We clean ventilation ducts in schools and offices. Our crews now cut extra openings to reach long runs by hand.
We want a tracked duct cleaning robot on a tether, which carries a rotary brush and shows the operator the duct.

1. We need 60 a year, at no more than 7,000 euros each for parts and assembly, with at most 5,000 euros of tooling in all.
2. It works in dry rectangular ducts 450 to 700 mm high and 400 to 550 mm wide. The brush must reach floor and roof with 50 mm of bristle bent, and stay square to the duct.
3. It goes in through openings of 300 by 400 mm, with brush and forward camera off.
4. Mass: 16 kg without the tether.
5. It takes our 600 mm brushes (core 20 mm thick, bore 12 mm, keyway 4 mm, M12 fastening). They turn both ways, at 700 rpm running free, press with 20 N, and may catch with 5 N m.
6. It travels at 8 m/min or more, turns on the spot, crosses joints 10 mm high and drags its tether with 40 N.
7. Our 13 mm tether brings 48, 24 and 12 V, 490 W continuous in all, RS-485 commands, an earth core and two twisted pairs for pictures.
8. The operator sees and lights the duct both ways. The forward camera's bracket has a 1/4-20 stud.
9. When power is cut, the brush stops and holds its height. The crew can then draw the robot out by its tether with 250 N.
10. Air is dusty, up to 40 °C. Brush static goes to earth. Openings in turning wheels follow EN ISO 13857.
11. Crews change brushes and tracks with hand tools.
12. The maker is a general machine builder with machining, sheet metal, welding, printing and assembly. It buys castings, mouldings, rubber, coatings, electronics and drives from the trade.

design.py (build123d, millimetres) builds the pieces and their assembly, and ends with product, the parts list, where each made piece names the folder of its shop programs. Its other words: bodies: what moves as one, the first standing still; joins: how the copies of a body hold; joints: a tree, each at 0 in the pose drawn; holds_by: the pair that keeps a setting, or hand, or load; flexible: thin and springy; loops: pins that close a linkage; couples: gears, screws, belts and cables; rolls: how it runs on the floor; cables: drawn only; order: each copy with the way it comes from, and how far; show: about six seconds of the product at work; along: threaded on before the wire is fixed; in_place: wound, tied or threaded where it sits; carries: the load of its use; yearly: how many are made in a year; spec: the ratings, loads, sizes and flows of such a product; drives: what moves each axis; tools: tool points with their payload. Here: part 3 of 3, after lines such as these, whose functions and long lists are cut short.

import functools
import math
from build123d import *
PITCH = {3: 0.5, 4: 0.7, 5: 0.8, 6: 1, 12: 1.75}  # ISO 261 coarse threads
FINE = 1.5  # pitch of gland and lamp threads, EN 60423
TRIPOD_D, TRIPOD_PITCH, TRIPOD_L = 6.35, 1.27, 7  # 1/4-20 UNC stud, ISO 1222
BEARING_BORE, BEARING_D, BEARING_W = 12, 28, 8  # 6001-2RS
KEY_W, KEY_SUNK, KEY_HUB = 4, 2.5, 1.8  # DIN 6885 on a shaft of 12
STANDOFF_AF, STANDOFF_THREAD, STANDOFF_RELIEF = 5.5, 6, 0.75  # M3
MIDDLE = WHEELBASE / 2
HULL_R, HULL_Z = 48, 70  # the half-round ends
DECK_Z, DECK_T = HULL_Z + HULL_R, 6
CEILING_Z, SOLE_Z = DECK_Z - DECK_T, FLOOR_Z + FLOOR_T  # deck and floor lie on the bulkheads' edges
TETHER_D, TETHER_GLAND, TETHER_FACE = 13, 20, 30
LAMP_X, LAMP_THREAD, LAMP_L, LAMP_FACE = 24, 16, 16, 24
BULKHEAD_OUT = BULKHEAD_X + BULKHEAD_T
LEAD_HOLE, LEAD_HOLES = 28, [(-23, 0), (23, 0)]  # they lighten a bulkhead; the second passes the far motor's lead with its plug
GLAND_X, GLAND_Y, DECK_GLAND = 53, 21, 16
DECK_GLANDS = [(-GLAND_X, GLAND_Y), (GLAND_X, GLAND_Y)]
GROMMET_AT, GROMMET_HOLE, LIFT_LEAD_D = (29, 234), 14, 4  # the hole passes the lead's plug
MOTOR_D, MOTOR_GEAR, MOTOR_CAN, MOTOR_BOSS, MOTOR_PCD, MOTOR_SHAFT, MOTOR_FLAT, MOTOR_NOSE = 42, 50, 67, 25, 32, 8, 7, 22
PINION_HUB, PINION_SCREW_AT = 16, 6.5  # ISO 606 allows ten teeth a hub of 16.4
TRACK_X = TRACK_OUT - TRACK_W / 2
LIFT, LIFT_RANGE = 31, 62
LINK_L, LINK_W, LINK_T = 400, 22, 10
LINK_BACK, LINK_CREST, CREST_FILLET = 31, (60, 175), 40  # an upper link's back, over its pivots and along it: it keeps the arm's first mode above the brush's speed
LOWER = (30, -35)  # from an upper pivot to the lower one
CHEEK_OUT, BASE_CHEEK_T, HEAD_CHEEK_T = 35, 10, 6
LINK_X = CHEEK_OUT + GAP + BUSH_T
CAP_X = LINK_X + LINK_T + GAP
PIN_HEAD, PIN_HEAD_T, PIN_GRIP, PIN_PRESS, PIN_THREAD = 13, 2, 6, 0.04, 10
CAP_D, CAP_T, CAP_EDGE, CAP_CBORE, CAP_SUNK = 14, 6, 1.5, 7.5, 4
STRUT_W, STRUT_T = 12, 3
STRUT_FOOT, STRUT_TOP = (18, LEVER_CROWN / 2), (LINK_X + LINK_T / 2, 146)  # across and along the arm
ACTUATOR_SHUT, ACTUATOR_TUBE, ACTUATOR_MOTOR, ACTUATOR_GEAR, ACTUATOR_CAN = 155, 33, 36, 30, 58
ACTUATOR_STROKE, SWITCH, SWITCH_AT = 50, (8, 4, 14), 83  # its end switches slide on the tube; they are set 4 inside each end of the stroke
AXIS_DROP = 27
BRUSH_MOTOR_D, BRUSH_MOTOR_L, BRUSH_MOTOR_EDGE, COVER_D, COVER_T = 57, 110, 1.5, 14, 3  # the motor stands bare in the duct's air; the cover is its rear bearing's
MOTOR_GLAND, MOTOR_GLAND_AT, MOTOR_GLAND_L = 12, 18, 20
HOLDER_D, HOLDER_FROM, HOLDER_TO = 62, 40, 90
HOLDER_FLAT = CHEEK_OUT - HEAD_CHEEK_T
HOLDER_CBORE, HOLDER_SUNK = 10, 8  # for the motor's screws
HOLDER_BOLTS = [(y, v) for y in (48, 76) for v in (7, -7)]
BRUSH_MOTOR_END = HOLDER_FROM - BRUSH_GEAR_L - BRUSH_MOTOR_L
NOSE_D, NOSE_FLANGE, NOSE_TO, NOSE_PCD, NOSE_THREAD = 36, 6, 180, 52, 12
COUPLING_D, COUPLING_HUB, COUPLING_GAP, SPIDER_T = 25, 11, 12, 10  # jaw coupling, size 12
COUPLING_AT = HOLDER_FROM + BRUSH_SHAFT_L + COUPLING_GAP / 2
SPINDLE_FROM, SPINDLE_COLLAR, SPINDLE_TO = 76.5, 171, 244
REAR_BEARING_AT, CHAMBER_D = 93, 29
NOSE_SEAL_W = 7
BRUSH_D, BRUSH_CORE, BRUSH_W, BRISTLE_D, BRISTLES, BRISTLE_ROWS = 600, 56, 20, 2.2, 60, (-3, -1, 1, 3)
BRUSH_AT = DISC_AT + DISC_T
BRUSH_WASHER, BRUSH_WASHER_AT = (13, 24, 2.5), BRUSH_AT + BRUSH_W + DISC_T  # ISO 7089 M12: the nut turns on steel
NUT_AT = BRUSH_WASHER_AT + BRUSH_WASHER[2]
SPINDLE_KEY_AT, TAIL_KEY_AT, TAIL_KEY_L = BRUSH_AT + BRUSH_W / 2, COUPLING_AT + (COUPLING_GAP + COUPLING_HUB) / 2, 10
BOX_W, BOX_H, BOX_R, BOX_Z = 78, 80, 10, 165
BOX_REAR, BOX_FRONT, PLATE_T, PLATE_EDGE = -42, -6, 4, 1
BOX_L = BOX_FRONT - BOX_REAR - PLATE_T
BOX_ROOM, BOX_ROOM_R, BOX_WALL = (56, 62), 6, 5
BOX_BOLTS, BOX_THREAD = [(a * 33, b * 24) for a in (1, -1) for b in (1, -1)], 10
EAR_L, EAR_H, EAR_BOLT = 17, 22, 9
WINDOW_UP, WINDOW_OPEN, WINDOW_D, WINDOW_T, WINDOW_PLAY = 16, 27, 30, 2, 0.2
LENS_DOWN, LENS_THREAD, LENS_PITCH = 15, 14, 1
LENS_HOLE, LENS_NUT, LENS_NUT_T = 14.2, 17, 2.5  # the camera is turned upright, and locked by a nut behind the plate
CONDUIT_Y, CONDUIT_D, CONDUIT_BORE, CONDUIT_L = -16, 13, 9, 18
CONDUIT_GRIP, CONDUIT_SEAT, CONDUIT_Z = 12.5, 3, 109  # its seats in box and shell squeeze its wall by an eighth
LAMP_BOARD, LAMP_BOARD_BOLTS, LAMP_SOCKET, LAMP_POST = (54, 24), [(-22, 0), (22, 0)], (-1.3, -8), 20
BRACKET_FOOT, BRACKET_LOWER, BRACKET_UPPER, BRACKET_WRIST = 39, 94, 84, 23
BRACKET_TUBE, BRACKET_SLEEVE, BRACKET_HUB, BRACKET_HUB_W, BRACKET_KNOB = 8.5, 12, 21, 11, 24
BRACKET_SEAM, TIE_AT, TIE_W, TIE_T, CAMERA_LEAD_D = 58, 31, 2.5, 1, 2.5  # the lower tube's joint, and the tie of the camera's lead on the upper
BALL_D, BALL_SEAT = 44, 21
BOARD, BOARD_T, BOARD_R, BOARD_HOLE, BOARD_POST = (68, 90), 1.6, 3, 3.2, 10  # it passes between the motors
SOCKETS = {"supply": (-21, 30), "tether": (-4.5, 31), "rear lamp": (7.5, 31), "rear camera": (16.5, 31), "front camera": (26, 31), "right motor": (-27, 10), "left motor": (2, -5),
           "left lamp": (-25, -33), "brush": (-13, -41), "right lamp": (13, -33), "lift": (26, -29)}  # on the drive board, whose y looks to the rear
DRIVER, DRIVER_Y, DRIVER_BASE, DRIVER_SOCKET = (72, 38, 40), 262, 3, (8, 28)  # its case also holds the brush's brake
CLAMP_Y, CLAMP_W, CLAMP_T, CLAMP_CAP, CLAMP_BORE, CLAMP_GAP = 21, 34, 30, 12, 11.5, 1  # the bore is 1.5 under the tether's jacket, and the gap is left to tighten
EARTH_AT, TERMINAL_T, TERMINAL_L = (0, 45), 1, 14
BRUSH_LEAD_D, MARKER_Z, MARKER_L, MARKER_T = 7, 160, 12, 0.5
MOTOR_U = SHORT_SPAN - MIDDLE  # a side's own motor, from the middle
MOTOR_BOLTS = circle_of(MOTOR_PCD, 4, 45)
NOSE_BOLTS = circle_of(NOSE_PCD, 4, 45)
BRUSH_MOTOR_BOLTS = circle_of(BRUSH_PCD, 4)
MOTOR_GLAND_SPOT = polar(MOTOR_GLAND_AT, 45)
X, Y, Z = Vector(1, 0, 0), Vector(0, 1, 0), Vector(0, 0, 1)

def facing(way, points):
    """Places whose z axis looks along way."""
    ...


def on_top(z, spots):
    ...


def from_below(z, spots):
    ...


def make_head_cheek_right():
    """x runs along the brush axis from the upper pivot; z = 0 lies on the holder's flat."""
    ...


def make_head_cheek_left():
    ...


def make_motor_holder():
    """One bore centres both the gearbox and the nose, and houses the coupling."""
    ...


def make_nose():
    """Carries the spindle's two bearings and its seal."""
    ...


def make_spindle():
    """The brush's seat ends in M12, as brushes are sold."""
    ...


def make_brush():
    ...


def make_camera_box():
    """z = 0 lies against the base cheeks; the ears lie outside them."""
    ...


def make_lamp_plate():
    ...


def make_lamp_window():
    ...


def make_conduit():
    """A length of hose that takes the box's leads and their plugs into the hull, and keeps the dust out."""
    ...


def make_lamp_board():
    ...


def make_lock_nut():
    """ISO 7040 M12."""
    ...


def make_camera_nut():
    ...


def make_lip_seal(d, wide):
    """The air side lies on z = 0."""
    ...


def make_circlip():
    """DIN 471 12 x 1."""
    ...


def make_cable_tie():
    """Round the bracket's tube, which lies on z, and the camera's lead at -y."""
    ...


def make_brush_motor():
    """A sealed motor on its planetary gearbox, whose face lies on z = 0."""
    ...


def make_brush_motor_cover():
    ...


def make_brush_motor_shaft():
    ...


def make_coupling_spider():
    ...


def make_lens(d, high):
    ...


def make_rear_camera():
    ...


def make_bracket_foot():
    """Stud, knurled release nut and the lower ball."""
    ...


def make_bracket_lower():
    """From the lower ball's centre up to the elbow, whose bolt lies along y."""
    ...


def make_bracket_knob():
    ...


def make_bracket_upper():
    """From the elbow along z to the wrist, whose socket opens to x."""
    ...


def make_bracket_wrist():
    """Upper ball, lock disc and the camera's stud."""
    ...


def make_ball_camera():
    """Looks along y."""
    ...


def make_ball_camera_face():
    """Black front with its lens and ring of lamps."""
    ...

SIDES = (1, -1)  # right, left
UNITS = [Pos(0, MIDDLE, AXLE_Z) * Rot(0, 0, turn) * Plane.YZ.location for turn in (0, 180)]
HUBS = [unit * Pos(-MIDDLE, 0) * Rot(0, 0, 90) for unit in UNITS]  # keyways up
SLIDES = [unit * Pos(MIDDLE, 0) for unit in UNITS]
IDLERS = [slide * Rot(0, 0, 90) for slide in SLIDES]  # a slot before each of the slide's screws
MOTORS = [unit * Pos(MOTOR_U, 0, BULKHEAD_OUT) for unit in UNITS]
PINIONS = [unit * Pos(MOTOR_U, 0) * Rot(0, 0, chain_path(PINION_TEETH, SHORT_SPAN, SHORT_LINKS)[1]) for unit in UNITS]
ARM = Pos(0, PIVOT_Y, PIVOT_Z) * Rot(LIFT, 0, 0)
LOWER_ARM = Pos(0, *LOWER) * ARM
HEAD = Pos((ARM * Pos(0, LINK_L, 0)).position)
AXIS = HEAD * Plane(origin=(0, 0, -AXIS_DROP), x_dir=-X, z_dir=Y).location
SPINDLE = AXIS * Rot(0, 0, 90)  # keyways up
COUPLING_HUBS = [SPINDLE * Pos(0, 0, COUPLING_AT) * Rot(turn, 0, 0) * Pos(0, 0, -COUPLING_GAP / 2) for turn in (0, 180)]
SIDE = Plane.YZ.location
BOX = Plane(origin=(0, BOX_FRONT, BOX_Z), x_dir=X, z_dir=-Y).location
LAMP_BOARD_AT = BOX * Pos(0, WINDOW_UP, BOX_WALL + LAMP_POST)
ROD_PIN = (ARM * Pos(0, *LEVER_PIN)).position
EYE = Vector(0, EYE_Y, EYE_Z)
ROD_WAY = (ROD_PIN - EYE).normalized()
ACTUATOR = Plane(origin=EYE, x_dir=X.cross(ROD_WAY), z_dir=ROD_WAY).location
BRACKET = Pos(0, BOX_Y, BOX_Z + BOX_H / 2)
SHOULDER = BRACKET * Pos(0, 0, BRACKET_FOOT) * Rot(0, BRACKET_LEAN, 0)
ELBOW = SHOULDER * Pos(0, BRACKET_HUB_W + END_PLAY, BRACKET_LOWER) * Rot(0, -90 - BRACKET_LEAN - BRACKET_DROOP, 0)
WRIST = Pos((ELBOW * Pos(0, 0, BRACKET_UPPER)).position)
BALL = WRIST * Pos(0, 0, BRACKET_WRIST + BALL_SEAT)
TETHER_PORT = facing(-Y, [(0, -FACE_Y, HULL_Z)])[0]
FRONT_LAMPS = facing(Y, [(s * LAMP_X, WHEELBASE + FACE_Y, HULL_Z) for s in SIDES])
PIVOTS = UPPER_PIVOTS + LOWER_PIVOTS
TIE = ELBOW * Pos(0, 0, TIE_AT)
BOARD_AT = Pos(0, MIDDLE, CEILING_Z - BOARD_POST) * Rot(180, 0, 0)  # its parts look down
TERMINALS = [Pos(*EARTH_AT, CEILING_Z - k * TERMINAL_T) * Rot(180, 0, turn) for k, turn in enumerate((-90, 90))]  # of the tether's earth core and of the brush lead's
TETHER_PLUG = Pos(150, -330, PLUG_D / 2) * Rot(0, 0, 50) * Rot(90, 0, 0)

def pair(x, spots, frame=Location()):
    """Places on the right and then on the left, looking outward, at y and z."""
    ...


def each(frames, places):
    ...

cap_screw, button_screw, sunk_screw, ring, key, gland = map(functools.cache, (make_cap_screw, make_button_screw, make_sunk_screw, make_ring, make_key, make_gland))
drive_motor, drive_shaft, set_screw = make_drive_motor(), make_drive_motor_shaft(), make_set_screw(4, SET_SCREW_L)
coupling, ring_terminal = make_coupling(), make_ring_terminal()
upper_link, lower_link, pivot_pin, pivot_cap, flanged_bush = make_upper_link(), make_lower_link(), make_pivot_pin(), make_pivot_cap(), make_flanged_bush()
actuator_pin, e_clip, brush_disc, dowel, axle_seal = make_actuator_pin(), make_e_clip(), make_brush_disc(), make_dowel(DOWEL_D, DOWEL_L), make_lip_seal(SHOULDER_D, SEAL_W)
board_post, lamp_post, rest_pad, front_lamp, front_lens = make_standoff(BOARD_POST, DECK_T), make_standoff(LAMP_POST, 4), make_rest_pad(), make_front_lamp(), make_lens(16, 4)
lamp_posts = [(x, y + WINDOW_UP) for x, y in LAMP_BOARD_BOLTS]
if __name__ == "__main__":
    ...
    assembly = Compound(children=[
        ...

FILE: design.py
        *[p * button_screw(4, 10) for p in each([ARM], on_top(LINK_BACK + STRUT_T, [STRUT_FOOT, STRUT_TOP]))],  # Strut screw
        *[p * Rot(180, 0, 0) * flanged_bush for p in pair(LINK_X, PIVOTS)],  # Link bush
        *[p * pivot_pin for p in pair(CHEEK_OUT - PIN_GRIP, PIVOTS[1:])],  # Pivot pin
        *[p * pivot_cap for p in pair(CAP_X, PIVOTS)],  # Pivot cap
        *[p * cap_screw(4, 10) for p in pair(CAP_X + CAP_T - CAP_SUNK, PIVOTS)],  # Cap screw
        HEAD * Pos(HOLDER_FLAT, 0, 0) * SIDE * make_head_cheek_right(),  # Head cheek right-1
        HEAD * Pos(-HOLDER_FLAT, 0, 0) * SIDE * make_head_cheek_left(),  # Head cheek left-1
        *[p * sunk_screw(4, 14) for p in pair(CHEEK_OUT, [(y, v - AXIS_DROP) for y, v in HOLDER_BOLTS], HEAD)],  # Cheek screw
        AXIS * make_motor_holder(),  # Motor holder-1
        AXIS * Pos(0, 0, HOLDER_FROM) * make_brush_motor(),  # Brush motor-1
        SPINDLE * Pos(0, 0, HOLDER_FROM) * make_brush_motor_shaft(),  # Brush motor shaft-1
        AXIS * from_below(BRUSH_MOTOR_END + COVER_T - 1, [(0, 0)])[0] * make_brush_motor_cover(),  # Brush motor cover-1
        AXIS * from_below(BRUSH_MOTOR_END, [MOTOR_GLAND_SPOT])[0] * gland(MOTOR_GLAND, 8, 15, MOTOR_GLAND_L, BRUSH_LEAD_D),  # Brush motor gland-1
        *[AXIS * p * cap_screw(5, 50) for p in on_top(HOLDER_TO - HOLDER_SUNK, BRUSH_MOTOR_BOLTS)],  # Brush motor screw
        AXIS * make_nose(),  # Nose-1
        *[AXIS * p * cap_screw(4, 16) for p in on_top(HOLDER_TO + NOSE_FLANGE, NOSE_BOLTS)],  # Nose screw
        AXIS * Pos(0, 0, NOSE_TO) * Rot(180, 0, 0) * make_lip_seal(BEARING_D, NOSE_SEAL_W),  # Nose seal-1
        SPINDLE * make_spindle(),  # Spindle-1
        SPINDLE * Pos(0, 0, REAR_BEARING_AT - 1) * make_circlip(),  # Spindle circlip-1
        SPINDLE * Pos(BEARING_BORE / 2 - KEY_SUNK, 0, TAIL_KEY_AT) * key(KEY_W, TAIL_KEY_L),  # Tail key-1
        *[p * coupling for p in COUPLING_HUBS],  # Coupling
        *[p * set_screw for p in each(COUPLING_HUBS, facing(X, [(COUPLING_D / 2, 0, -COUPLING_HUB / 2)]))],  # Coupling screw
        SPINDLE * Pos(0, 0, COUPLING_AT) * make_coupling_spider(),  # Coupling spider-1
        *[SPINDLE * p * brush_disc for p in from_below(BRUSH_AT, [(0, 0)]) + on_top(BRUSH_AT + BRUSH_W, [(0, 0)])],  # Brush disc
        SPINDLE * Pos(0, 0, BRUSH_AT + BRUSH_W / 2) * make_brush(),  # Brush-1
        SPINDLE * Pos(0, 0, BRUSH_WASHER_AT) * ring(*BRUSH_WASHER, 0.05),  # Brush washer-1
        SPINDLE * Pos(0, 0, NUT_AT) * make_lock_nut(),  # Brush nut-1
        Pos(0, CONDUIT_Y, CONDUIT_Z) * make_conduit(),  # Conduit-1
        BOX * make_camera_box(),  # Camera box-1
        *[p * cap_screw(5, 14) for p in pair(BOX_W / 2, [(BOX_FRONT + EAR_BOLT, BOX_Z)])],  # Box screw
        *[BOX * p * lamp_post for p in on_top(BOX_WALL, lamp_posts)],  # Lamp post
        LAMP_BOARD_AT * make_lamp_board(),  # Lamp board-1
        BOX * Pos(0, 0, BOX_L) * make_lamp_plate(),  # Lamp plate-1
        BOX * Pos(0, WINDOW_UP, BOX_L) * make_lamp_window(),  # Lamp window-1
        *[BOX * p * button_screw(4, 12) for p in on_top(BOX_L + PLATE_T, BOX_BOLTS)],  # Plate screw
        BOX * Pos(0, -LENS_DOWN, BOX_L + PLATE_T) * make_rear_camera(),  # Rear camera-1
        BOX * Pos(0, -LENS_DOWN, BOX_L + PLATE_T + 1) * make_lens(8, 1.8),  # Rear camera lens-1
        BOX * Pos(0, -LENS_DOWN, BOX_L - LENS_NUT_T) * make_camera_nut(),  # Camera nut-1
        BRACKET * make_bracket_foot(),  # Bracket foot-1
        SHOULDER * make_bracket_lower(),  # Bracket lower-1
        SHOULDER * facing(-Y, [(0, -BRACKET_HUB_W / 2, BRACKET_LOWER)])[0] * make_bracket_knob(),  # Bracket knob-1
        ELBOW * make_bracket_upper(),  # Bracket upper-1
        TIE * make_cable_tie(),  # Cable tie-1
        WRIST * make_bracket_wrist(),  # Bracket wrist-1
        BALL * make_ball_camera(),  # Ball camera-1
        BALL * facing(Y, [(0, BALL_D / 2 - 10, 0)])[0] * make_ball_camera_face(),  # Ball camera face-1
    ])


def made(name, material, finish):
    return {name: {"folder": name.lower().replace(" ", "_"), "material": material, "finish": finish}}


def unit(bought, material, finish, grams, *threads):
    return {"bought": bought, "material": material, "finish": finish, "grams": grams, **({"threads": list(threads)} if threads else {})}


def thread(male, d, pitch, start, end, at=(0, 0)):
    return {"male": male, "d": d, "pitch": pitch, "from": [*at, start], "to": [*at, end]}


def set_screw_thread(hub, inner, z):
    return {"male": False, "d": 4, "pitch": PITCH[4], "from": [hub / 2, 0, z], "to": [inner, 0, z]}


def n(name, *numbers):
    return [f"{name}-{k}" for k in numbers]


def run(name, first, last):
    return n(name, *range(first, last + 1))


def put(copies, way=None, travel=40):
    step = {"put": [copies] if isinstance(copies, str) else copies}
    return step if way is None else {**step, "from": list(way), "travel": travel}


def group(name, way, travel, *steps):
    """Built aside, then put as one."""
    return [{"group": name, "steps": list(steps)}, put("@" + name, way, travel)]


def bearing(*numbers):
    return n("Bearing outer ring", *numbers) + n("Bearing inner ring", *numbers)


def spot(place, x=0, y=0, z=0):
    return list((place * Pos(x, y, z)).position)


def pinion_bearing(k):
    return [f"Pinion bearing outer ring-{k}", f"Pinion bearing inner ring-{k}"]

def drive_unit(k):
    """Side k: 1 is the right, 2 the left."""
    out = X * SIDES[k - 1]
    return [
        put(f"Side frame-{k}"),
        put(bearing(2 * k - 1), -out), put([f"Axle seal-{k}", f"Jack dowel-{k}"], out),
        *group(f"driven axle {k}", -out, 70, put(f"Axle-{k}"), put(f"Key-{2 * k - 1}", Z), put(f"Single sprocket-{k}", -out)),
        put(run("Post", 3 * k - 2, 3 * k), -out),
        *group(f"bulkhead {k}", -out, 60,
               put(f"Bulkhead-{k}"), put(bearing(2 * k), out),
               *group(f"motor {k}", out, 150, put([f"Drive motor-{k}", f"Drive motor shaft-{k}"]), put(f"Motor plate-{k}", out), put(run("Motor screw", 4 * k - 3, 4 * k), out),
                      put(f"Pinion-{k}", out), put(f"Pinion screw-{k}", PINIONS[k - 1].x_axis.direction, 20),
                      *group(f"bridge {k}", out, 40, put(f"Pinion bridge-{k}"), put(pinion_bearing(k), -out)),
                      put(run("Bridge screw", 2 * k - 1, 2 * k), out)),
               put(run("Tension washer", 4 * k - 3, 4 * k), -out), put(run("Tension screw", 4 * k - 3, 4 * k), -out)),
        put(run("Post screw", 3 * k - 2, 3 * k), -out, 60),
        {"put": [f"Short chain-{k}"], "in_place": "wound"}]  # the chain is laid round its sprockets and closed by its joining link


def running_gear(k):
    out = X * SIDES[k - 1]
    return [put(f"Seal sleeve-{k}", out), put(f"Key-{2 * k}", Z, 20),
            *group(f"slide {k}", out, 30, put(f"Idler slide-{k}"), put(f"Idler axle-{k}", -out), put(f"Jack screw-{k}", SLIDES[k - 1].x_axis.direction)),
            put(run("Slide washer", 3 * k - 2, 3 * k), out), put(run("Slide screw", 3 * k - 2, 3 * k), out),
            *group(f"track {k}", out, 50, put(f"Idler-{k}"), put(bearing(2 * k + 3), -out), put(bearing(2 * k + 4), out), put(f"Wheel-{k}", out),
                   {"put": [f"Track-{k}"], "in_place": "wound"}),  # the track is laid round both wheels and goes on with them; then the slide is jacked out
            put(n("Hub cap", k, k + 2), out), put(n("Hub screw", k, k + 2), out),
            {"put": [f"Slide rail-{k}"], "path": [[0, 0, 3], list(out * 50)]}, put(run("Rail washer", 4 * k - 3, 4 * k), out), put(run("Rail screw", 4 * k - 3, 4 * k), out)]


def links(k):
    out, first = X * SIDES[k - 1], 4 * k - 3
    return [*group(f"upper link {k}", out, 30, put(f"Upper link-{k}"), put(run("Link bush", first, first + 1), -out)),
            *group(f"lower link {k}", out, 30, put(f"Lower link-{k}"), put(run("Link bush", first + 2, first + 3), -out)),
            put(run("Bar screw", 2 * k - 1, 2 * k), out)]


def axle_body(k):
    return [f"Axle-{k}", f"Single sprocket-{k}", f"Seal sleeve-{k}", f"Wheel-{k}", f"Hub cap-{k}", f"Hub screw-{k}", *n("Key", 2 * k - 1, 2 * k), *n("Bearing inner ring", 2 * k - 1, 2 * k)]


def idler_body(k):
    return [f"Idler-{k}", *n("Bearing outer ring", 2 * k + 3, 2 * k + 4)]


def pinion_body(k):
    return [f"Drive motor shaft-{k}", f"Pinion-{k}", f"Pinion screw-{k}", f"Pinion bearing inner ring-{k}"]


def hinge(name, on, moves, at, axis, **more):
    return {"name": name, "type": "hinge", "on": on, "moves": moves, "at": list(at), "axis": list(axis), **more}


def lead(d, finish, *points):
    """Each point is a place, the lead's direction there and, unless that is the hull, the body that holds it."""
    return {"d": d, "finish": finish, "through": [[body[0] if body else "hull", list(at), list(Vector(way).normalized())] for at, way, *body in points]}


def into(socket):
    """Up into a socket of the drive board."""
    return [(spot(BOARD_AT, *SOCKETS[socket], z), Z) for z in (30, BOARD_T + 6)]


def rear_lane(x):
    """Forward under the right motor."""
    return (x, MIDDLE + MOTOR_U, LOW_WAY), Y


def front_lane(x, way=-Y):
    """Under the left motor."""
    return (x, MIDDLE - MOTOR_U, LOW_WAY), way


def motor_lead(k, socket):
    """From the terminals of side k's motor through the other side's bulkhead."""
    s, tail = SIDES[k - 1], MOTORS[k - 1] * Pos(16, 0, -MOTOR_GEAR - MOTOR_CAN - 4)
    return [(spot(tail), Y * s), (spot(UNITS[2 - k], *LEAD_HOLES[1], BULKHEAD_OUT), X * s), into(socket)[1]]


def box_lead(x, lane, socket):
    """Down the conduit, past the tether and under the motor to a socket of the drive board."""
    return [((x, CONDUIT_Y, BOX_Z - BOX_ROOM[1] / 2 + 2), -Z), ((x, CONDUIT_Y, 92), -Z), ((lane - 6, -10, 68), (0.4, 0.4, -1)), ((lane, 30, LOW_WAY), Y), rear_lane(lane), *into(socket)]


ALUMINIUM, STAINLESS, ALLOY_STEEL = "aluminium 6061-T6", "stainless steel 303", "alloy steel 42CrMo4"
RED, BLACK, PALE = "#d5361f anodised aluminium", "#1f1f20 anodised aluminium", "aluminium"
DRIVE_MOTOR = "planetary gear motor 42 mm, 24 V, 2.8 A, 100:1, 60 rpm, 5 N m"
BRUSH_MOTOR = "sealed brushless motor 57 x 110, 48 V, 270 W, with Hall sensors and thermistor, on a planetary gearbox 52 mm, 5:1, 800 rpm, 3 N m"
BRUSH_DRIVER = "brushless motor driver 48 V, 8 A, 15 A peak, with Hall and thermistor inputs, current limit, keyed plugs, a 5 V output, active-high enable and PWM speed inputs that are off when open, and a dynamic brake in its case: two 6.8 ohm resistors, a relay that drops out with the 48 V supply, and a diode that keeps the motor from feeding its coil"
JAW_COUPLING = "jaw coupling 25 x 34, 9 N m, bores 12 with keyways 4"
LIFT_ACTUATOR = "electric linear actuator 24 V, 1.5 A, 1000 N, 6 mm/s, stroke 50, self-locking, axial stiffness 10 kN/mm or more, with adjustable end switches"
ARTICULATED_ARM = "articulated camera arm with one locking knob, two ball joints, 1/4-20 studs"
BALL_CAMERA = "ball camera 44 mm with LED ring, 12 V 3 W"
REAR_CAMERA = "flush-mount camera M14 x 1, 110 degrees, 12 V 1 W"
FRONT_LAMP = "LED spot lamp M16, 12 V 3 W"
TETHER_ENTRY = "brass cable gland M20 x 1.5 with bend-protection spring, cable 7 to 13 mm"
CAMERA_PLUG = "RJ45 panel socket M16 with its booted plug"
MOTOR_THREADS = [thread(False, 4, PITCH[4], 0, -8, at) for at in MOTOR_BOLTS]
OVER_ARM = ARM.z_axis.direction
FAN_OUT = Vector(0, CLAMP_Y + CLAMP_T / 2 + 1, HULL_Z)  # where the tether's jacket ends
LOW_WAY = SOLE_Z + 7  # the way under the motors
DRIVER_PLUG = {name: Vector(x, DRIVER_Y + (DRIVER_SOCKET[0] - DRIVER[1]) / 2, CEILING_Z - DRIVER_SOCKET[1]) for name, x in (("signals", -8), ("motor", 5), ("supply", 16))}
WHITE_LEAD, RED_LEAD, GREY_LEAD, BLACK_LEAD, GREEN_LEAD = "white plastic", "#e2502c plastic", "#b4b4b8 plastic", "black plastic", "green plastic"

product = {
    "name": "Tracked duct cleaning robot",
    "yearly": 60,
    "pieces": {
        **{k: v for name in ("Side frame", "Pivot cap", "Motor holder") for k, v in made(name, ALUMINIUM, RED).items()},
        **{k: v for name in ("Rear shell", "Front shell", "Deck", "Floor", "Wheel", "Idler", "Idler slide", "Upper link", "Lower link", "Head cheek right", "Head cheek left", "Nose", "Camera box", "Lamp plate",
                             "Base cheek right", "Base cheek left", "Actuator foot", "Lever") for k, v in made(name, ALUMINIUM, BLACK).items()},
        **{k: v for name in ("Bulkhead", "Post", "Pinion bridge", "Hub cap", "Clamp block", "Clamp cap", "Heat block") for k, v in made(name, ALUMINIUM, PALE).items()},
        **{k: v for name in ("Strut", "Brush disc") for k, v in made(name, ALUMINIUM, "#e4e4e2 anodised aluminium").items()},
        **{k: v for name in ("Axle", "Idler axle", "Seal sleeve", "Pivot pin") for k, v in made(name, STAINLESS, "stainless steel").items()},
        **{k: v for name in ("Arm shaft", "Actuator pin", "Spindle") for k, v in made(name, ALLOY_STEEL, "nickel-plated").items()},  # from quenched and tempered bar
        **made("Motor plate", "mild steel S235", "zinc steel"),
        **made("Slide rail", "acetal (POM)", "black plastic"),
        **made("Hull gasket", "foam", "black rubber"),  # closed-cell EPDM
        **made("Lamp window", "acrylic", "#ffffff plastic"),  # opal
        **made("Drive board", "FR4", "green"),
        **made("Lamp board", "FR4", "white"),
        **{name: {"bought": size, "finish": "stainless steel"} for name, size in {
            "Frame screw": "ISO4762 M5x25", "Long frame screw": "ISO4762 M5x30", "Post screw": "ISO4762 M4x40", "Floor screw": "ISO10642 M4x12", "Deck screw": "ISO7380 M4x14", "Pinion screw": "ISO4026 M4x5", "Motor screw": "ISO10642 M4x12",
            "Bridge screw": "ISO4762 M4x25", "Tension screw": "ISO4762 M4x16", "Tension washer": "ISO7089 M4", "Hub screw": "ISO10642 M5x16", "Driver screw": "ISO4762 M3x8", "Board screw": "ISO7380 M3x6",
            "Slide screw": "ISO4762 M5x20", "Slide washer": "ISO7089 M5", "Jack screw": "ISO4026 M4x16", "Jack dowel": "ISO2338 6x16", "Rail screw": "ISO4762 M5x20", "Rail washer": "ISO7089 M5",
            "Base screw": "ISO4762 M5x16", "Foot screw": "ISO4762 M5x16", "Heat block screw": "ISO7380 M4x12", "Strut screw": "ISO7380 M4x10", "Cap screw": "ISO4762 M4x10", "Cheek screw": "ISO10642 M4x14",
            "Brush motor screw": "ISO4762 M5x50", "Coupling screw": "ISO4026 M4x5", "Nose screw": "ISO4762 M4x16", "Box screw": "ISO4762 M5x14", "Block screw": "ISO7380 M4x14", "Clamp screw": "ISO4762 M4x20",
            "Earth screw": "ISO7380 M4x8", "Plate screw": "ISO7380 M4x12", "Dowel": "ISO2338 4x12", "Pin clip": "DIN6799 5", "Bearing outer ring": "BEARING 6001", "Bearing inner ring": "BEARING 6001",
            "Pinion bearing outer ring": "BEARING 6802", "Pinion bearing inner ring": "BEARING 6802"}.items()},
        "Bar screw": {"bought": "ISO7380 M5x20", "finish": "blackened steel"},
        "Brush washer": {"bought": "ISO7089 M12", "finish": "zinc steel"},
        "Brush nut": {"bought": "ISO7040 M12", "finish": "zinc steel"},
        "Type plate": unit("self-adhesive type plate 50 x 31, notched", "PET", "white plastic", 0.6),
        "Track": unit("endless rubber track on aramid cords, 32 wide, pitch 12, 78 lugs, cross ribs and guide ridge", "rubber", "#3b3b39 rubber", 275),
        "Axle seal": unit("rotary shaft seal 16 x 24 x 4, nbr", "rubber", "black rubber", 2),
        "Nose seal": unit("rotary shaft seal 16 x 28 x 7, type A, nbr", "rubber", "black rubber", 5),
        "Key": unit("round-ended key DIN 6885 A 4 x 4 x 12", "steel C45", "bright steel", 1.4),
        "Tail key": unit("round-ended key DIN 6885 A 4 x 4 x 10", "steel C45", "bright steel", 1.1),
        "Coupling": unit(JAW_COUPLING, "aluminium", "aluminium", 14, set_screw_thread(COUPLING_D, BEARING_BORE / 2 + KEY_HUB, -COUPLING_HUB / 2)),
        "Coupling spider": unit(JAW_COUPLING, "TPU", "red plastic", 3.5),
        "Spindle circlip": {**unit("external circlip DIN 471 12 x 1", "spring steel", "blackened spring steel", 0.5), "flexible": True},
        "Single sprocket": unit("sprocket 05B-1, 20 teeth, bore 12, keyway 4", "steel C45", "steel", 106),
        "Pinion": unit("sprocket 05B-1, 10 teeth, hub 16 with a journal of 15, D-bore 8, set screw M4", "steel C45", "steel", 22, set_screw_thread(PINION_HUB, MOTOR_FLAT - MOTOR_SHAFT / 2, PINION_SCREW_AT)),
        "Short chain": unit("roller chain 05B-1, simplex, 34 pitches", "steel", "grey steel", 49),
        "Drive motor": unit(DRIVE_MOTOR, "steel and zinc", "grey zinc steel", 690, *MOTOR_THREADS),
        "Drive motor shaft": unit(DRIVE_MOTOR, "steel C45", "steel", 12),
        "Brush motor": unit(BRUSH_MOTOR, "steel and aluminium", "#d5361f paint", 1620, *[thread(False, 5, PITCH[5], 0, -10, at) for at in BRUSH_MOTOR_BOLTS],
                            thread(False, MOTOR_GLAND, FINE, BRUSH_MOTOR_END - HOLDER_FROM, BRUSH_MOTOR_END - HOLDER_FROM + 9, MOTOR_GLAND_SPOT)),
        "Brush motor shaft": unit(BRUSH_MOTOR, "steel C45", "steel", 30),
        "Brush motor cover": unit(BRUSH_MOTOR, "stainless steel", "stainless steel", 3.4),
        "Brush motor gland": unit(BRUSH_MOTOR, "pa6", "dark grey plastic", 3.5, thread(True, MOTOR_GLAND, FINE, 0, -8)),
        "Brush driver": unit(BRUSH_DRIVER, "aluminium", "dark grey paint", 160),
        "Gap pad": unit("self-adhesive insulating thermal gap pad 26 x 18 x 2, 3 W/mK, Shore 00 30", "silicone", "grey rubber", 2.6),
        "Actuator": unit(LIFT_ACTUATOR, "aluminium and zinc", "aluminium", 400),
        "Actuator motor": unit(LIFT_ACTUATOR, "steel", "black paint", 273),
        "Actuator rod": unit(LIFT_ACTUATOR, "stainless steel", "chrome", 190),
        "Link bush": unit("flanged plain bush 10 x 12 x 10, flange 18, plastic", "filled pa6 with solid lubricant", "dark grey plastic", 0.7),
        "Lever bush": unit("wrapped composite bush 10 x 12 x 8", "steel, bronze and PTFE", "bronze", 2),
        "Eye bush": unit("wrapped composite bush 6 x 8 x 8", "steel, bronze and PTFE", "bronze", 1.3),
        "Rest pad": unit("rubber buffer 12 x 12 with M4 stud", "rubber", "black rubber", 3, thread(True, 4, PITCH[4], 0, -5)),
        "Brush": unit("nylon duct brush 600 on an aluminium core, bore 12, keyway 4, balanced to 0.5 mm", "PA6 and aluminium", "#27357d plastic", 400),
        "Tether gland": unit(TETHER_ENTRY, "brass", "nickel-plated", 47, thread(True, TETHER_GLAND, FINE, 0, -7)),
        "Tether spring": unit(TETHER_ENTRY, "stainless steel", "stainless steel", 6),
        "Tether plug": unit("keyed circular plug, 14 poles, 15 A, for cable of 13 mm", "aluminium", "dark grey paint", 85),
        "Deck gland": unit("dome gland M16 x 1.5 for a lead of 7 mm, nylon", "pa6", "#dcdcdc plastic", 6.4, thread(True, DECK_GLAND, FINE, 0, -7)),
        "Camera socket": unit(CAMERA_PLUG, "pa6", "#dcdcdc plastic", 10, thread(True, DECK_GLAND, FINE, 0, -7)),
        "Camera plug": unit(CAMERA_PLUG, "PVC", "black plastic", 5),
        "Grommet": unit("slit rubber grommet for a 14 mm hole, 6 mm panel, lead of 4 mm", "rubber", "black rubber", 1.8),
        "Lead marker": unit("heat-shrink marker sleeve for a lead of 7 mm, 12 long", "PE", "#dcdcdc plastic", 0.15),
        "Cable tie": {**unit("cable tie 2.5 x 100, nylon, 80 N", "pa66", "#b4b4b8 plastic", 0.3), "flexible": True},
        "Camera nut": unit("thin panel nut M14x1, hexagon 17, 2.5 thick, brass", "brass", "nickel-plated", 2.26, thread(False, LENS_THREAD, LENS_PITCH, 0, LENS_NUT_T)),
        "Conduit": unit("rubber hose 9 x 13, 18 long, EPDM", "rubber", "black rubber", 1.5),
        "Earth terminal": unit("crimp ring terminal M4 for 1 mm2", "copper", "tin", 1),
        "Board post": unit("male-female hexagon standoff M3 x 10 + 6, 5.5 across flats, brass", "brass", "brass", 2.23, thread(True, 3, PITCH[3], -STANDOFF_RELIEF, -DECK_T), thread(False, 3, PITCH[3], BOARD_POST, BOARD_POST - STANDOFF_THREAD)),
        "Lamp post": unit("male-female hexagon standoff M3 x 20 + 4, 5.5 across flats, brass", "brass", "brass", 4, thread(True, 3, PITCH[3], -STANDOFF_RELIEF, -4), thread(False, 3, PITCH[3], LAMP_POST, LAMP_POST - STANDOFF_THREAD)),
        "Front lamp": unit(FRONT_LAMP, "aluminium", "aluminium", 14, thread(True, LAMP_THREAD, FINE, 0, -LAMP_L)),
        "Front lamp lens": unit(FRONT_LAMP, "PC", "clear", 1),
        "Rear camera": unit(REAR_CAMERA, "zinc", "dark grey paint", 14, thread(True, LENS_THREAD, LENS_PITCH, 0, -14)),
        "Rear camera lens": unit(REAR_CAMERA, "glass", "black plastic", 0.3),
        "Bracket foot": unit(ARTICULATED_ARM, "steel", "#55555a paint", 35, thread(True, TRIPOD_D, TRIPOD_PITCH, 0, -TRIPOD_L)),
        "Bracket lower": unit(ARTICULATED_ARM, "aluminium and steel", "#9a9a9c paint", 45),
        "Bracket knob": unit(ARTICULATED_ARM, "pa6", "#454548 plastic", 10),
        "Bracket upper": unit(ARTICULATED_ARM, "aluminium and steel", "#6c6c6e paint", 35),
        "Bracket wrist": unit(ARTICULATED_ARM, "steel", "#3a3a3c paint", 14, thread(True, TRIPOD_D, TRIPOD_PITCH, BRACKET_WRIST, BRACKET_WRIST + TRIPOD_L)),
        "Ball camera": unit(BALL_CAMERA, "aluminium", "white paint", 70, thread(False, TRIPOD_D, TRIPOD_PITCH, -BALL_SEAT, TRIPOD_L + 2 - BALL_SEAT)),
        "Ball camera face": unit(BALL_CAMERA, "PC", "black plastic", 8),
    },
    "bodies": {
        "hull": [],
        "right rear axle": axle_body(1), "right idler": idler_body(1), "right pinion": pinion_body(1),
        "left front axle": axle_body(2), "left idler": idler_body(2), "left pinion": pinion_body(2),
        "arm": [*n("Upper link", 1, 2), *n("Link bush", 1, 2, 5, 6), *run("Bar screw", 1, 4), "Lever-1", *n("Lever bush", 1, 2), "Eye bush-1", "Strut-1", *n("Strut screw", 1, 2)],
        "right lower link": ["Lower link-1", *n("Link bush", 3, 4)], "left lower link": ["Lower link-2", *n("Link bush", 7, 8)],
        "actuator": ["Actuator-1", "Actuator motor-1", "Actuator pin-2", "Pin clip-2"], "rod": ["Actuator rod-1", "Actuator pin-1", "Pin clip-1"],
        "head": ["Head cheek right-1", "Head cheek left-1", *run("Cheek screw", 1, 8), *n("Pivot pin", 1, 3, 4, 6), *n("Pivot cap", 2, 4, 6, 8), *n("Cap screw", 2, 4, 6, 8), "Motor holder-1", "Brush motor-1",
                 *run("Brush motor screw", 1, 4), "Brush motor cover-1", "Brush motor gland-1", "Nose-1", *run("Nose screw", 1, 4), "Nose seal-1", *n("Bearing outer ring", 9, 10)],
        "brush": ["Spindle-1", "Brush motor shaft-1", *n("Coupling", 1, 2), *n("Coupling screw", 1, 2), "Coupling spider-1", "Tail key-1", "Key-5", "Spindle circlip-1", *n("Bearing inner ring", 9, 10), *n("Brush disc", 1, 2), "Brush-1", "Brush washer-1", "Brush nut-1"],
        "bracket lower": ["Bracket lower-1", "Bracket knob-1"], "bracket upper": ["Bracket upper-1", "Cable tie-1"], "ball camera": ["Bracket wrist-1", "Ball camera-1", "Ball camera face-1"],
    },
    "joins": [
        # The screws of hubs, pinions, motors, pivot caps, cross bar and head are also locked by a medium threadlocker
        *[[f"Bearing outer ring-{k}", seat_of, "press"] for k, seat_of in enumerate(["Side frame-1", "Bulkhead-1", "Side frame-2", "Bulkhead-2", *n("Idler", 1, 1, 2, 2), *n("Nose", 1, 1)], 1)],
        *[[f"{piece}-{k}", f"{seat_of}-{k}", "press"] for k in (1, 2)
          for piece, seat_of in (("Axle seal", "Side frame"), ("Jack dowel", "Side frame"), ("Idler axle", "Idler slide"), ("Pinion bearing outer ring", "Pinion bridge"))],
        *[[f"Key-{k}", shaft, "press"] for k, shaft in enumerate([*n("Axle", 1, 1, 2, 2), "Spindle-1"], 1)], ["Tail key-1", "Spindle-1", "press"],
        ["Nose seal-1", "Nose-1", "press"],
        *[[f"Dowel-{k + 1}", shell, "press"] for k, shell in enumerate(2 * ["Rear shell-1"] + 4 * ["Front shell-1"] + 2 * ["Rear shell-1"] + 2 * ["Base cheek right-1"] + 2 * ["Base cheek left-1"])],
        *[[f"Link bush-{k + 1}", f"{('Upper link', 'Lower link')[k // 2 % 2]}-{k // 4 + 1}", "press"] for k in range(8)],
        ["Lever bush-1", "Lever-1", "press"], ["Lever bush-2", "Lever-1", "press"], ["Eye bush-1", "Lever-1", "press"], ["Eye bush-2", "Actuator foot-1", "press"],
        *[[f"Pivot pin-{k + 1}", f"{('Head', 'Base', 'Head')[k % 3]} cheek {('right', 'left')[k // 3]}-1", "press"] for k in range(6)],
        ["Type plate-1", "Rear shell-1", "glue"], ["Gap pad-1", "Heat block-1", "glue"], ["Lamp window-1", "Lamp plate-1", "glue"], ["Camera plug-1", "Camera socket-1", "snap"], ["Cable tie-1", "Bracket upper-1", "tie"],
        # Face and lenses come fixed in their bought cameras and lamps
        ["Ball camera face-1", "Ball camera-1", "glue"], ["Rear camera lens-1", "Rear camera-1", "glue"], *[[f"Front lamp lens-{k}", f"Front lamp-{k}", "glue"] for k in (1, 2)],
    ],
    "joints": [
        hinge("right drive", "hull", "right rear axle", spot(HUBS[0], z=TRACK_X), X),
        hinge("right front wheel", "hull", "right idler", spot(IDLERS[0], z=TRACK_X), X),
        hinge("right motor", "hull", "right pinion", spot(MOTORS[0]), X),
        hinge("left drive", "hull", "left front axle", spot(HUBS[1], z=TRACK_X), X),
        hinge("left rear wheel", "hull", "left idler", spot(IDLERS[1], z=TRACK_X), X),
        hinge("left motor", "hull", "left pinion", spot(MOTORS[1]), X),
        hinge("lift", "hull", "arm", spot(ARM), X, range=[-LIFT, LIFT_RANGE - LIFT]),
        hinge("head pivot", "arm", "head", spot(HEAD), X, range=[LIFT - LIFT_RANGE, LIFT]),
        hinge("right link", "hull", "right lower link", spot(LOWER_ARM, LINK_X + LINK_T / 2), X, range=[-LIFT, LIFT_RANGE - LIFT]),
        hinge("left link", "hull", "left lower link", spot(LOWER_ARM, -LINK_X - LINK_T / 2), X, range=[-LIFT, LIFT_RANGE - LIFT]),
        hinge("actuator swing", "hull", "actuator", EYE, X, range=[-2.5, 0.5]),
        {"name": "actuator stroke", "type": "slide", "on": "actuator", "moves": "rod", "at": list(ROD_PIN), "axis": list(ROD_WAY), "range": [ACTUATOR_SHUT - (ROD_PIN - EYE).length, ACTUATOR_SHUT + ACTUATOR_STROKE - (ROD_PIN - EYE).length]},
        hinge("brush", "head", "brush", spot(AXIS, z=SPINDLE_COLLAR), Y),
        {"name": "bracket foot", "type": "ball", "on": "hull", "moves": "bracket lower", "at": spot(SHOULDER), "axis": list(SHOULDER.z_axis.direction), "range": [-28, 28], "holds_by": ["Bracket lower-1", "Bracket foot-1"]},
        hinge("bracket elbow", "bracket lower", "bracket upper", spot(ELBOW), Y, range=[-45, 180], holds_by=["Bracket upper-1", "Bracket lower-1"]),
        {"name": "bracket wrist", "type": "ball", "on": "bracket upper", "moves": "ball camera", "at": spot(WRIST), "axis": list(Z), "range": [-28, 28], "holds_by": ["Bracket wrist-1", "Bracket upper-1"]},
    ],
    "loops": [
        *[{"between": [link, "head"], "at": spot(HEAD, s * (LINK_X + LINK_T / 2), *LOWER), "axis": list(X)} for link, s in (("right lower link", 1), ("left lower link", -1))],
        {"between": ["rod", "arm"], "at": list(ROD_PIN), "axis": list(X)},
    ],
    "couples": [
        {"follows": "right motor", "drive": "right drive", "between": ["Pinion-1", "Single sprocket-1"], "belt": "Short chain-1"},
        {"follows": "right front wheel", "drive": "right drive", "between": ["Idler-1", "Wheel-1"], "belt": "Track-1"},
        {"follows": "left motor", "drive": "left drive", "between": ["Pinion-2", "Single sprocket-2"], "belt": "Short chain-2"},
        {"follows": "left rear wheel", "drive": "left drive", "between": ["Idler-2", "Wheel-2"], "belt": "Track-2"},
    ],
    "rolls": {"along": list(Y), "wheels": [["right drive", "Wheel-1"], ["left drive", "Wheel-2"]]},
    "drives": [
        # Through 10 to 20 teeth; 1.6 A give the rated torque, and a bridge limits the current to 3.2 A
        {"joint": "right drive", "by": ["Drive motor-1", "Drive motor shaft-1"], "rated": 5, "peak": 10.5, "speed": 160, "brake": False},
        {"joint": "left drive", "by": ["Drive motor-2", "Drive motor shaft-2"], "rated": 5, "peak": 10.5, "speed": 160, "brake": False},
        # 1000 N on a lever that is 35.1 at the ends of its swing; the brake is the actuator's self-locking screw
        {"joint": "lift", "by": ["Actuator-1", "Actuator rod-1"], "rated": 35, "peak": 35, "speed": 8.4, "brake": True},
        # 0.65 N m at 4000 rpm through 5 to 1; the driver lowers the speed at its current limit, and the current as the winding warms; its dynamic brake stops the brush, but can't hold it
        {"joint": "brush", "by": ["Brush motor-1", "Brush motor shaft-1"], "rated": 3, "peak": 5, "speed": 4800, "brake": False},
    ],
    "tools": [{"on": "Brush-1", "at": spot(AXIS, z=BRUSH_AT + BRUSH_W / 2), "payload_kg": 2}],  # 20 N of brushing pressure
    # The electrical box at the tether's far end gives three fused rails that float against each other; its stop button drops the 48 V and the 24 V until it is reset.
    # 48 V, 8 A: tether, 2 x 2.5 mm2, to the brush driver; red lead, 3 x 1 mm2, five Hall cores and two for the winding's thermistor, to the brush motor.
    # Without the 48 V the driver's relay switches the brush motor to braking resistors. Its diode takes nothing back, so the controller lets the brush coast before it turns the other way.
    # 24 V, 8 A: tether, 2 x 1.3 mm2, to the drive board's blade fuse and three bridges; 2 x 0.5 mm2 to each drive motor and to the lift actuator, whose end switches are its own.
    # A relay cuts both drive motors off when the 24 V are gone or are driven over 28, so the robot can be pulled back by its tether.
    # 12 V, 1.2 A: tether, 2 x 1 mm2, across the drive board to both cameras, the rear lamp and the front lamps.
    # Signals: RS-485 from the joystick panel to the drive board, which gives the brush driver speed, direction and enable through optocouplers, so the 24 V and 48 V returns never meet.
    # The brush stands unless the controller lights them: in reset, without 24 V, or with the signal lead off. Each video signal goes back through a balun on a screened twisted pair of its own.
    # Earth: the tether's earth core and the red lead's, which is bonded to the motor's case, share a stud under the deck; they drain the brush's static.
    # Each lead ends in a keyed plug. Gland and grommet come on their leads, and the plugs pass the deck's holes and the conduit.
    "cables": [
        lead(TETHER_D, WHITE_LEAD, (FAN_OUT, -Y), (spot(TETHER_PORT, z=45), -Y), ((1, -128, 55), (0.15, -1, -0.65)), ((27, -176, 35), (0.65, -1, -0.25)), ((85, -255, 12), (0.7, -1, -0.2)), (spot(TETHER_PLUG), TETHER_PLUG.z_axis.direction)),
        lead(5, BLACK_LEAD, (FAN_OUT + (-3.5, 0, -2), (-0.2, 1, -0.6)), ((-12, 50, 48), (-0.3, 0.5, -1)), rear_lane(-17), ((-17, 100, LOW_WAY), Y), ((16, 190, LOW_WAY), Y), front_lane(16, Y), (DRIVER_PLUG["supply"] - Z * 16, Z), (DRIVER_PLUG["supply"], Z)),
        lead(5, RED_LEAD, (FAN_OUT + (1.5, 0, -3), (0, 1, -0.6)), ((-3, 50, 48), (-0.3, 0.5, -1)), rear_lane(-8), *into("supply")),
        lead(4, GREY_LEAD, (FAN_OUT + (3.5, 0, 2), (0.2, 1, -0.6)), ((6, 50, 50), (0, 0.4, -1)), rear_lane(2), *into("tether")),
        lead(1.8, GREEN_LEAD, (FAN_OUT + (0, 0, 4.5), Y), ((12, 45, 86), (1, 0, 1)), ((21, 45, 102), Z), (spot(TERMINALS[0], y=TERMINAL_L, z=2), -X)),
        lead(1.8, GREEN_LEAD, ((*DECK_GLANDS[0], 92), (1, 0, -1)), ((-32, 28, 88), (1, 0.6, 0.3)), ((-21, 45, 101), (0, 0.2, 1)), (spot(TERMINALS[1], y=TERMINAL_L, z=2), X)),
        lead(3, BLACK_LEAD, *motor_lead(1, "right motor")),
        lead(3, BLACK_LEAD, *motor_lead(2, "left motor")),
        lead(LIFT_LEAD_D, BLACK_LEAD, (spot(ACTUATOR, -ACTUATOR_MOTOR, 0, 8), -ROD_WAY, "actuator"), ((8, GROMMET_AT[1], 164), (0.5, 0, -1), "actuator"), ((*GROMMET_AT, DECK_Z + 4), -Z), ((*GROMMET_AT, DECK_Z - 8), -Z),
             ((30, 242, 62), -Z), front_lane(30), *into("lift")),
        lead(3, GREY_LEAD, (DRIVER_PLUG["signals"], -Z), (DRIVER_PLUG["signals"] - Z * 16, -Z), front_lane(-8), *into("brush")),
        lead(BRUSH_LEAD_D, RED_LEAD, (DRIVER_PLUG["motor"], -Z), (DRIVER_PLUG["motor"] - Z * 16, -Z), front_lane(5), ((5, 190, LOW_WAY), -Y), ((-27, 100, LOW_WAY), -Y), ((-27, 58, LOW_WAY), -Y),
             ((-38, GLAND_Y, 64), (-0.6, -0.1, 1)), ((*DECK_GLANDS[0], DECK_Z - 6), Z), ((*DECK_GLANDS[0], MARKER_Z + MARKER_L), Z),
             ((-38, GLAND_Y, 240), (0.25, 0, 1)), ((-23, 42, 322), (0.12, 0.8, 1)),  # a free arch: long enough for the full lift, and high over the actuator when the arm is down
             (spot(AXIS, *MOTOR_GLAND_SPOT, BRUSH_MOTOR_END - MOTOR_GLAND_L), Y, "head"), (spot(AXIS, *MOTOR_GLAND_SPOT, BRUSH_MOTOR_END + 9), Y, "head")),
        lead(CAMERA_LEAD_D, GREY_LEAD, (spot(BALL, 14, -2, -17), (0.6, -0.2, -0.8), "ball camera"), ((-52, -22, 328), (0.3, -0.1, -1), "ball camera"), ((-41, -22, 316), X, "bracket upper"),
             (spot(TIE, y=-(BRACKET_TUBE + CAMERA_LEAD_D) / 2), (1, 0, 1.2), "bracket upper"),
             ((7, -20, 351), X, "bracket lower"), ((54, -15, 318), (0.45, 0.1, -1), "bracket lower"), ((65, -8, 275), (0.3, 0.15, -1), "bracket lower"), ((78, 6, 205), (-0.1, 0.2, -1)), ((*DECK_GLANDS[1], DECK_Z + 40), -Z)),
        lead(CAMERA_LEAD_D, GREY_LEAD, ((*DECK_GLANDS[1], DECK_Z - 7), -Z), ((42, GLAND_Y, 97), -X), ((30, GLAND_Y, 82), -Z), ((29, 52, LOW_WAY), Y), rear_lane(29), *into("front camera")),
        lead(2.2, GREY_LEAD, (spot(BOX, 1.3, -LENS_DOWN, BOX_L + PLATE_T - 14), Y), *box_lead(1.3, 23, "rear camera")),
        lead(2.2, BLACK_LEAD, (spot(LAMP_BOARD_AT, *LAMP_SOCKET), Y), ((-1.3, CONDUIT_Y, 157), -Z), *box_lead(-1.3, 18, "rear lamp")),
        *[lead(2.5, BLACK_LEAD, (spot(place, z=-LAMP_L), -Y), (spot(place, z=-LAMP_L - 6), -Y), ((s * 23, 250, LOW_WAY), -Y), front_lane(s * 23), *into(lamp))
          for place, s, lamp in zip(FRONT_LAMPS, SIDES, ("right lamp", "left lamp"))],
    ],
    "order": [
        {"group": "right unit", "steps": drive_unit(1)}, put("@right unit"),
        *group("rear shell", -X, 160, put("Rear shell-1"), put(n("Dowel", 1, 2), X), put(n("Dowel", 7, 8), -X), put("Type plate-1", Z - Y), put(["Tether gland-1", "Tether spring-1"], -Y)),
        *group("front shell", -X, 160, put("Front shell-1"), put(n("Dowel", 3, 4), X), put(n("Dowel", 5, 6), -X), put(["Front lamp-1", "Front lamp lens-1"], Y), put(["Front lamp-2", "Front lamp lens-2"], Y)),
        put(run("Frame screw", 1, 3), X), put(run("Long frame screw", 1, 3), X),
        *group("left unit", -X, 160, *drive_unit(2)),
        put(run("Frame screw", 4, 6), -X), put(run("Long frame screw", 4, 6), -X),
        put("Hull gasket-1", Z),
        *group("deck", Z, 70, put("Deck-1"),
               *group("right cheek", Z, 30, put("Base cheek right-1"), put("Pivot pin-2", -X), put(n("Dowel", 9, 10), -Z)),
               *group("left cheek", Z, 30, put("Base cheek left-1"), put("Pivot pin-5", X), put(n("Dowel", 11, 12), -Z)),
               put(run("Base screw", 1, 6), -Z),
               *group("foot", Z, 30, put("Actuator foot-1"), put("Eye bush-2", X)),
               put(run("Foot screw", 1, 4), -Z),
               put(n("Rest pad", 1, 2), Z), put("Camera socket-1", Z), put("Clamp block-1", -Z), put(run("Block screw", 1, 4), Z),
               put("Heat block-1", -Z), put(n("Heat block screw", 1, 2), Z), put("Gap pad-1", -Z),
               put("Brush driver-1", -Z), put(run("Driver screw", 1, 4), -Z), put(run("Board post", 1, 4), -Z), put("Drive board-1", -Z), put(run("Board screw", 1, 4), -Z)),
        put(run("Deck screw", 1, 10), Z),
        *group("actuator", Z, 100,
               put("Lever-1"), put("Lever bush-1", -X), put(["Lever bush-2", "Eye bush-1"], X),
               put(["Actuator-1", "Actuator motor-1", "Actuator rod-1"], -Z, 60), put("Actuator pin-1", -X), put("Pin clip-1", -Z, 20)),
        put("Actuator pin-2", -X), put("Pin clip-2", Z, 20), put("Grommet-1", Z), put("Arm shaft-1", X, 110),
        *links(1),
        *group("head", -X, 30,
               put("Motor holder-1"),
               *group("brush motor", -Y, 60, put(["Brush motor-1", "Brush motor shaft-1", "Brush motor cover-1", "Brush motor gland-1"]), put("Coupling-1", Y), put("Coupling screw-1", Z), put("Coupling spider-1", Y)),
               put(run("Brush motor screw", 1, 4), Y, 70),
               *group("nose", Y, 50, put("Nose-1"), put(bearing(9), -Y), put(bearing(10), Y), put("Nose seal-1", Y),
                      put("Spindle-1", Y, 130), put("Spindle circlip-1", -Y), put("Tail key-1", Z, 20), put("Coupling-2", -Y), put("Coupling screw-2", Z)),
               put(run("Nose screw", 1, 4), Y),
               *group("right head cheek", X, 30, put("Head cheek right-1"), put(n("Pivot pin", 1, 3), -X)),
               *group("left head cheek", -X, 30, put("Head cheek left-1"), put(n("Pivot pin", 4, 6), X)),
               put(run("Cheek screw", 1, 4), X), put(run("Cheek screw", 5, 8), -X)),
        *links(2),
        put(run("Pivot cap", 1, 4), X), put(run("Cap screw", 1, 4), X), put(run("Pivot cap", 5, 8), -X), put(run("Cap screw", 5, 8), -X),
        put("Deck gland-1", Z, 20), put("Lead marker-1", -X, 20), put("Strut-1", OVER_ARM), put(n("Strut screw", 1, 2), OVER_ARM),
        put("Conduit-1", Z),
        *group("camera box", Z, 90, put("Camera box-1"), put(n("Lamp post", 1, 2), -Y), put("Lamp board-1", -Y), put(n("Board screw", 5, 6), -Y),
               *group("lamp plate", -Y, 30, put("Lamp plate-1"), put("Lamp window-1", Y), put(["Rear camera-1", "Rear camera lens-1"], -Y), put("Camera nut-1", Y)),
               put(run("Plate screw", 1, 4), -Y)),
        put("Box screw-1", X), put("Box screw-2", -X),
        # From below: the tether is clamped, the earths are screwed down and all leads are plugged in; then the floor shuts the hull
        put("Clamp cap-1", -Z, 60), put(n("Clamp screw", 1, 2), -Z, 60), put("Earth terminal-1", -Z, 100), put("Earth terminal-2", -Z, 100), put("Earth screw-1", -Z, 100),
        put("Hull gasket-2", -Z), put("Floor-1", -Z), put(run("Floor screw", 1, 6), -Z),
        *running_gear(1), *running_gear(2),
        put(["Bracket foot-1", "Bracket lower-1", "Bracket knob-1", "Bracket upper-1", "Bracket wrist-1"], Z),
        put(["Ball camera-1", "Ball camera face-1"], Z), put("Camera plug-1", Z, 20), {"put": ["Cable tie-1"], "in_place": "tied"}, put("Tether plug-1", Z),
        put("Brush disc-1", Y, 70), put("Key-5", Z, 20), put("Brush-1", Y, 70), put("Brush disc-2", Y), put("Brush washer-1", Y), put("Brush nut-1", Y),
    ],
    "show": [
        {"light": True, "seconds": 0.4},
        {"move": {"roll": 200, "brush": 900}, "seconds": 1.6, "steady": True},
        {"move": {"lift": 30, "brush": 1800}, "seconds": 1.6, "steady": True},
        {"move": {"lift": -8, "roll": 320, "brush": 2700}, "seconds": 1.6, "steady": True},
        {"move": {"lift": 0, "roll": 0, "brush": 3600}, "seconds": 1.8, "steady": True},
    ],
    "carries": [{"on": ["Brush disc-1"], "newtons": 20}],
    "spec": {"grams": 16000, "volts": 48, "watts": 490, "mates": [["Camera box-1", "1/4-20"], ["Spindle-1", "M12"]],
             "loads": [{"joint": "right drive", "newton_metres": 10.5}, {"joint": "left drive", "newton_metres": 10.5}, {"joint": "lift", "newton_metres": 35}, {"joint": "brush", "newton_metres": 5}]},
}
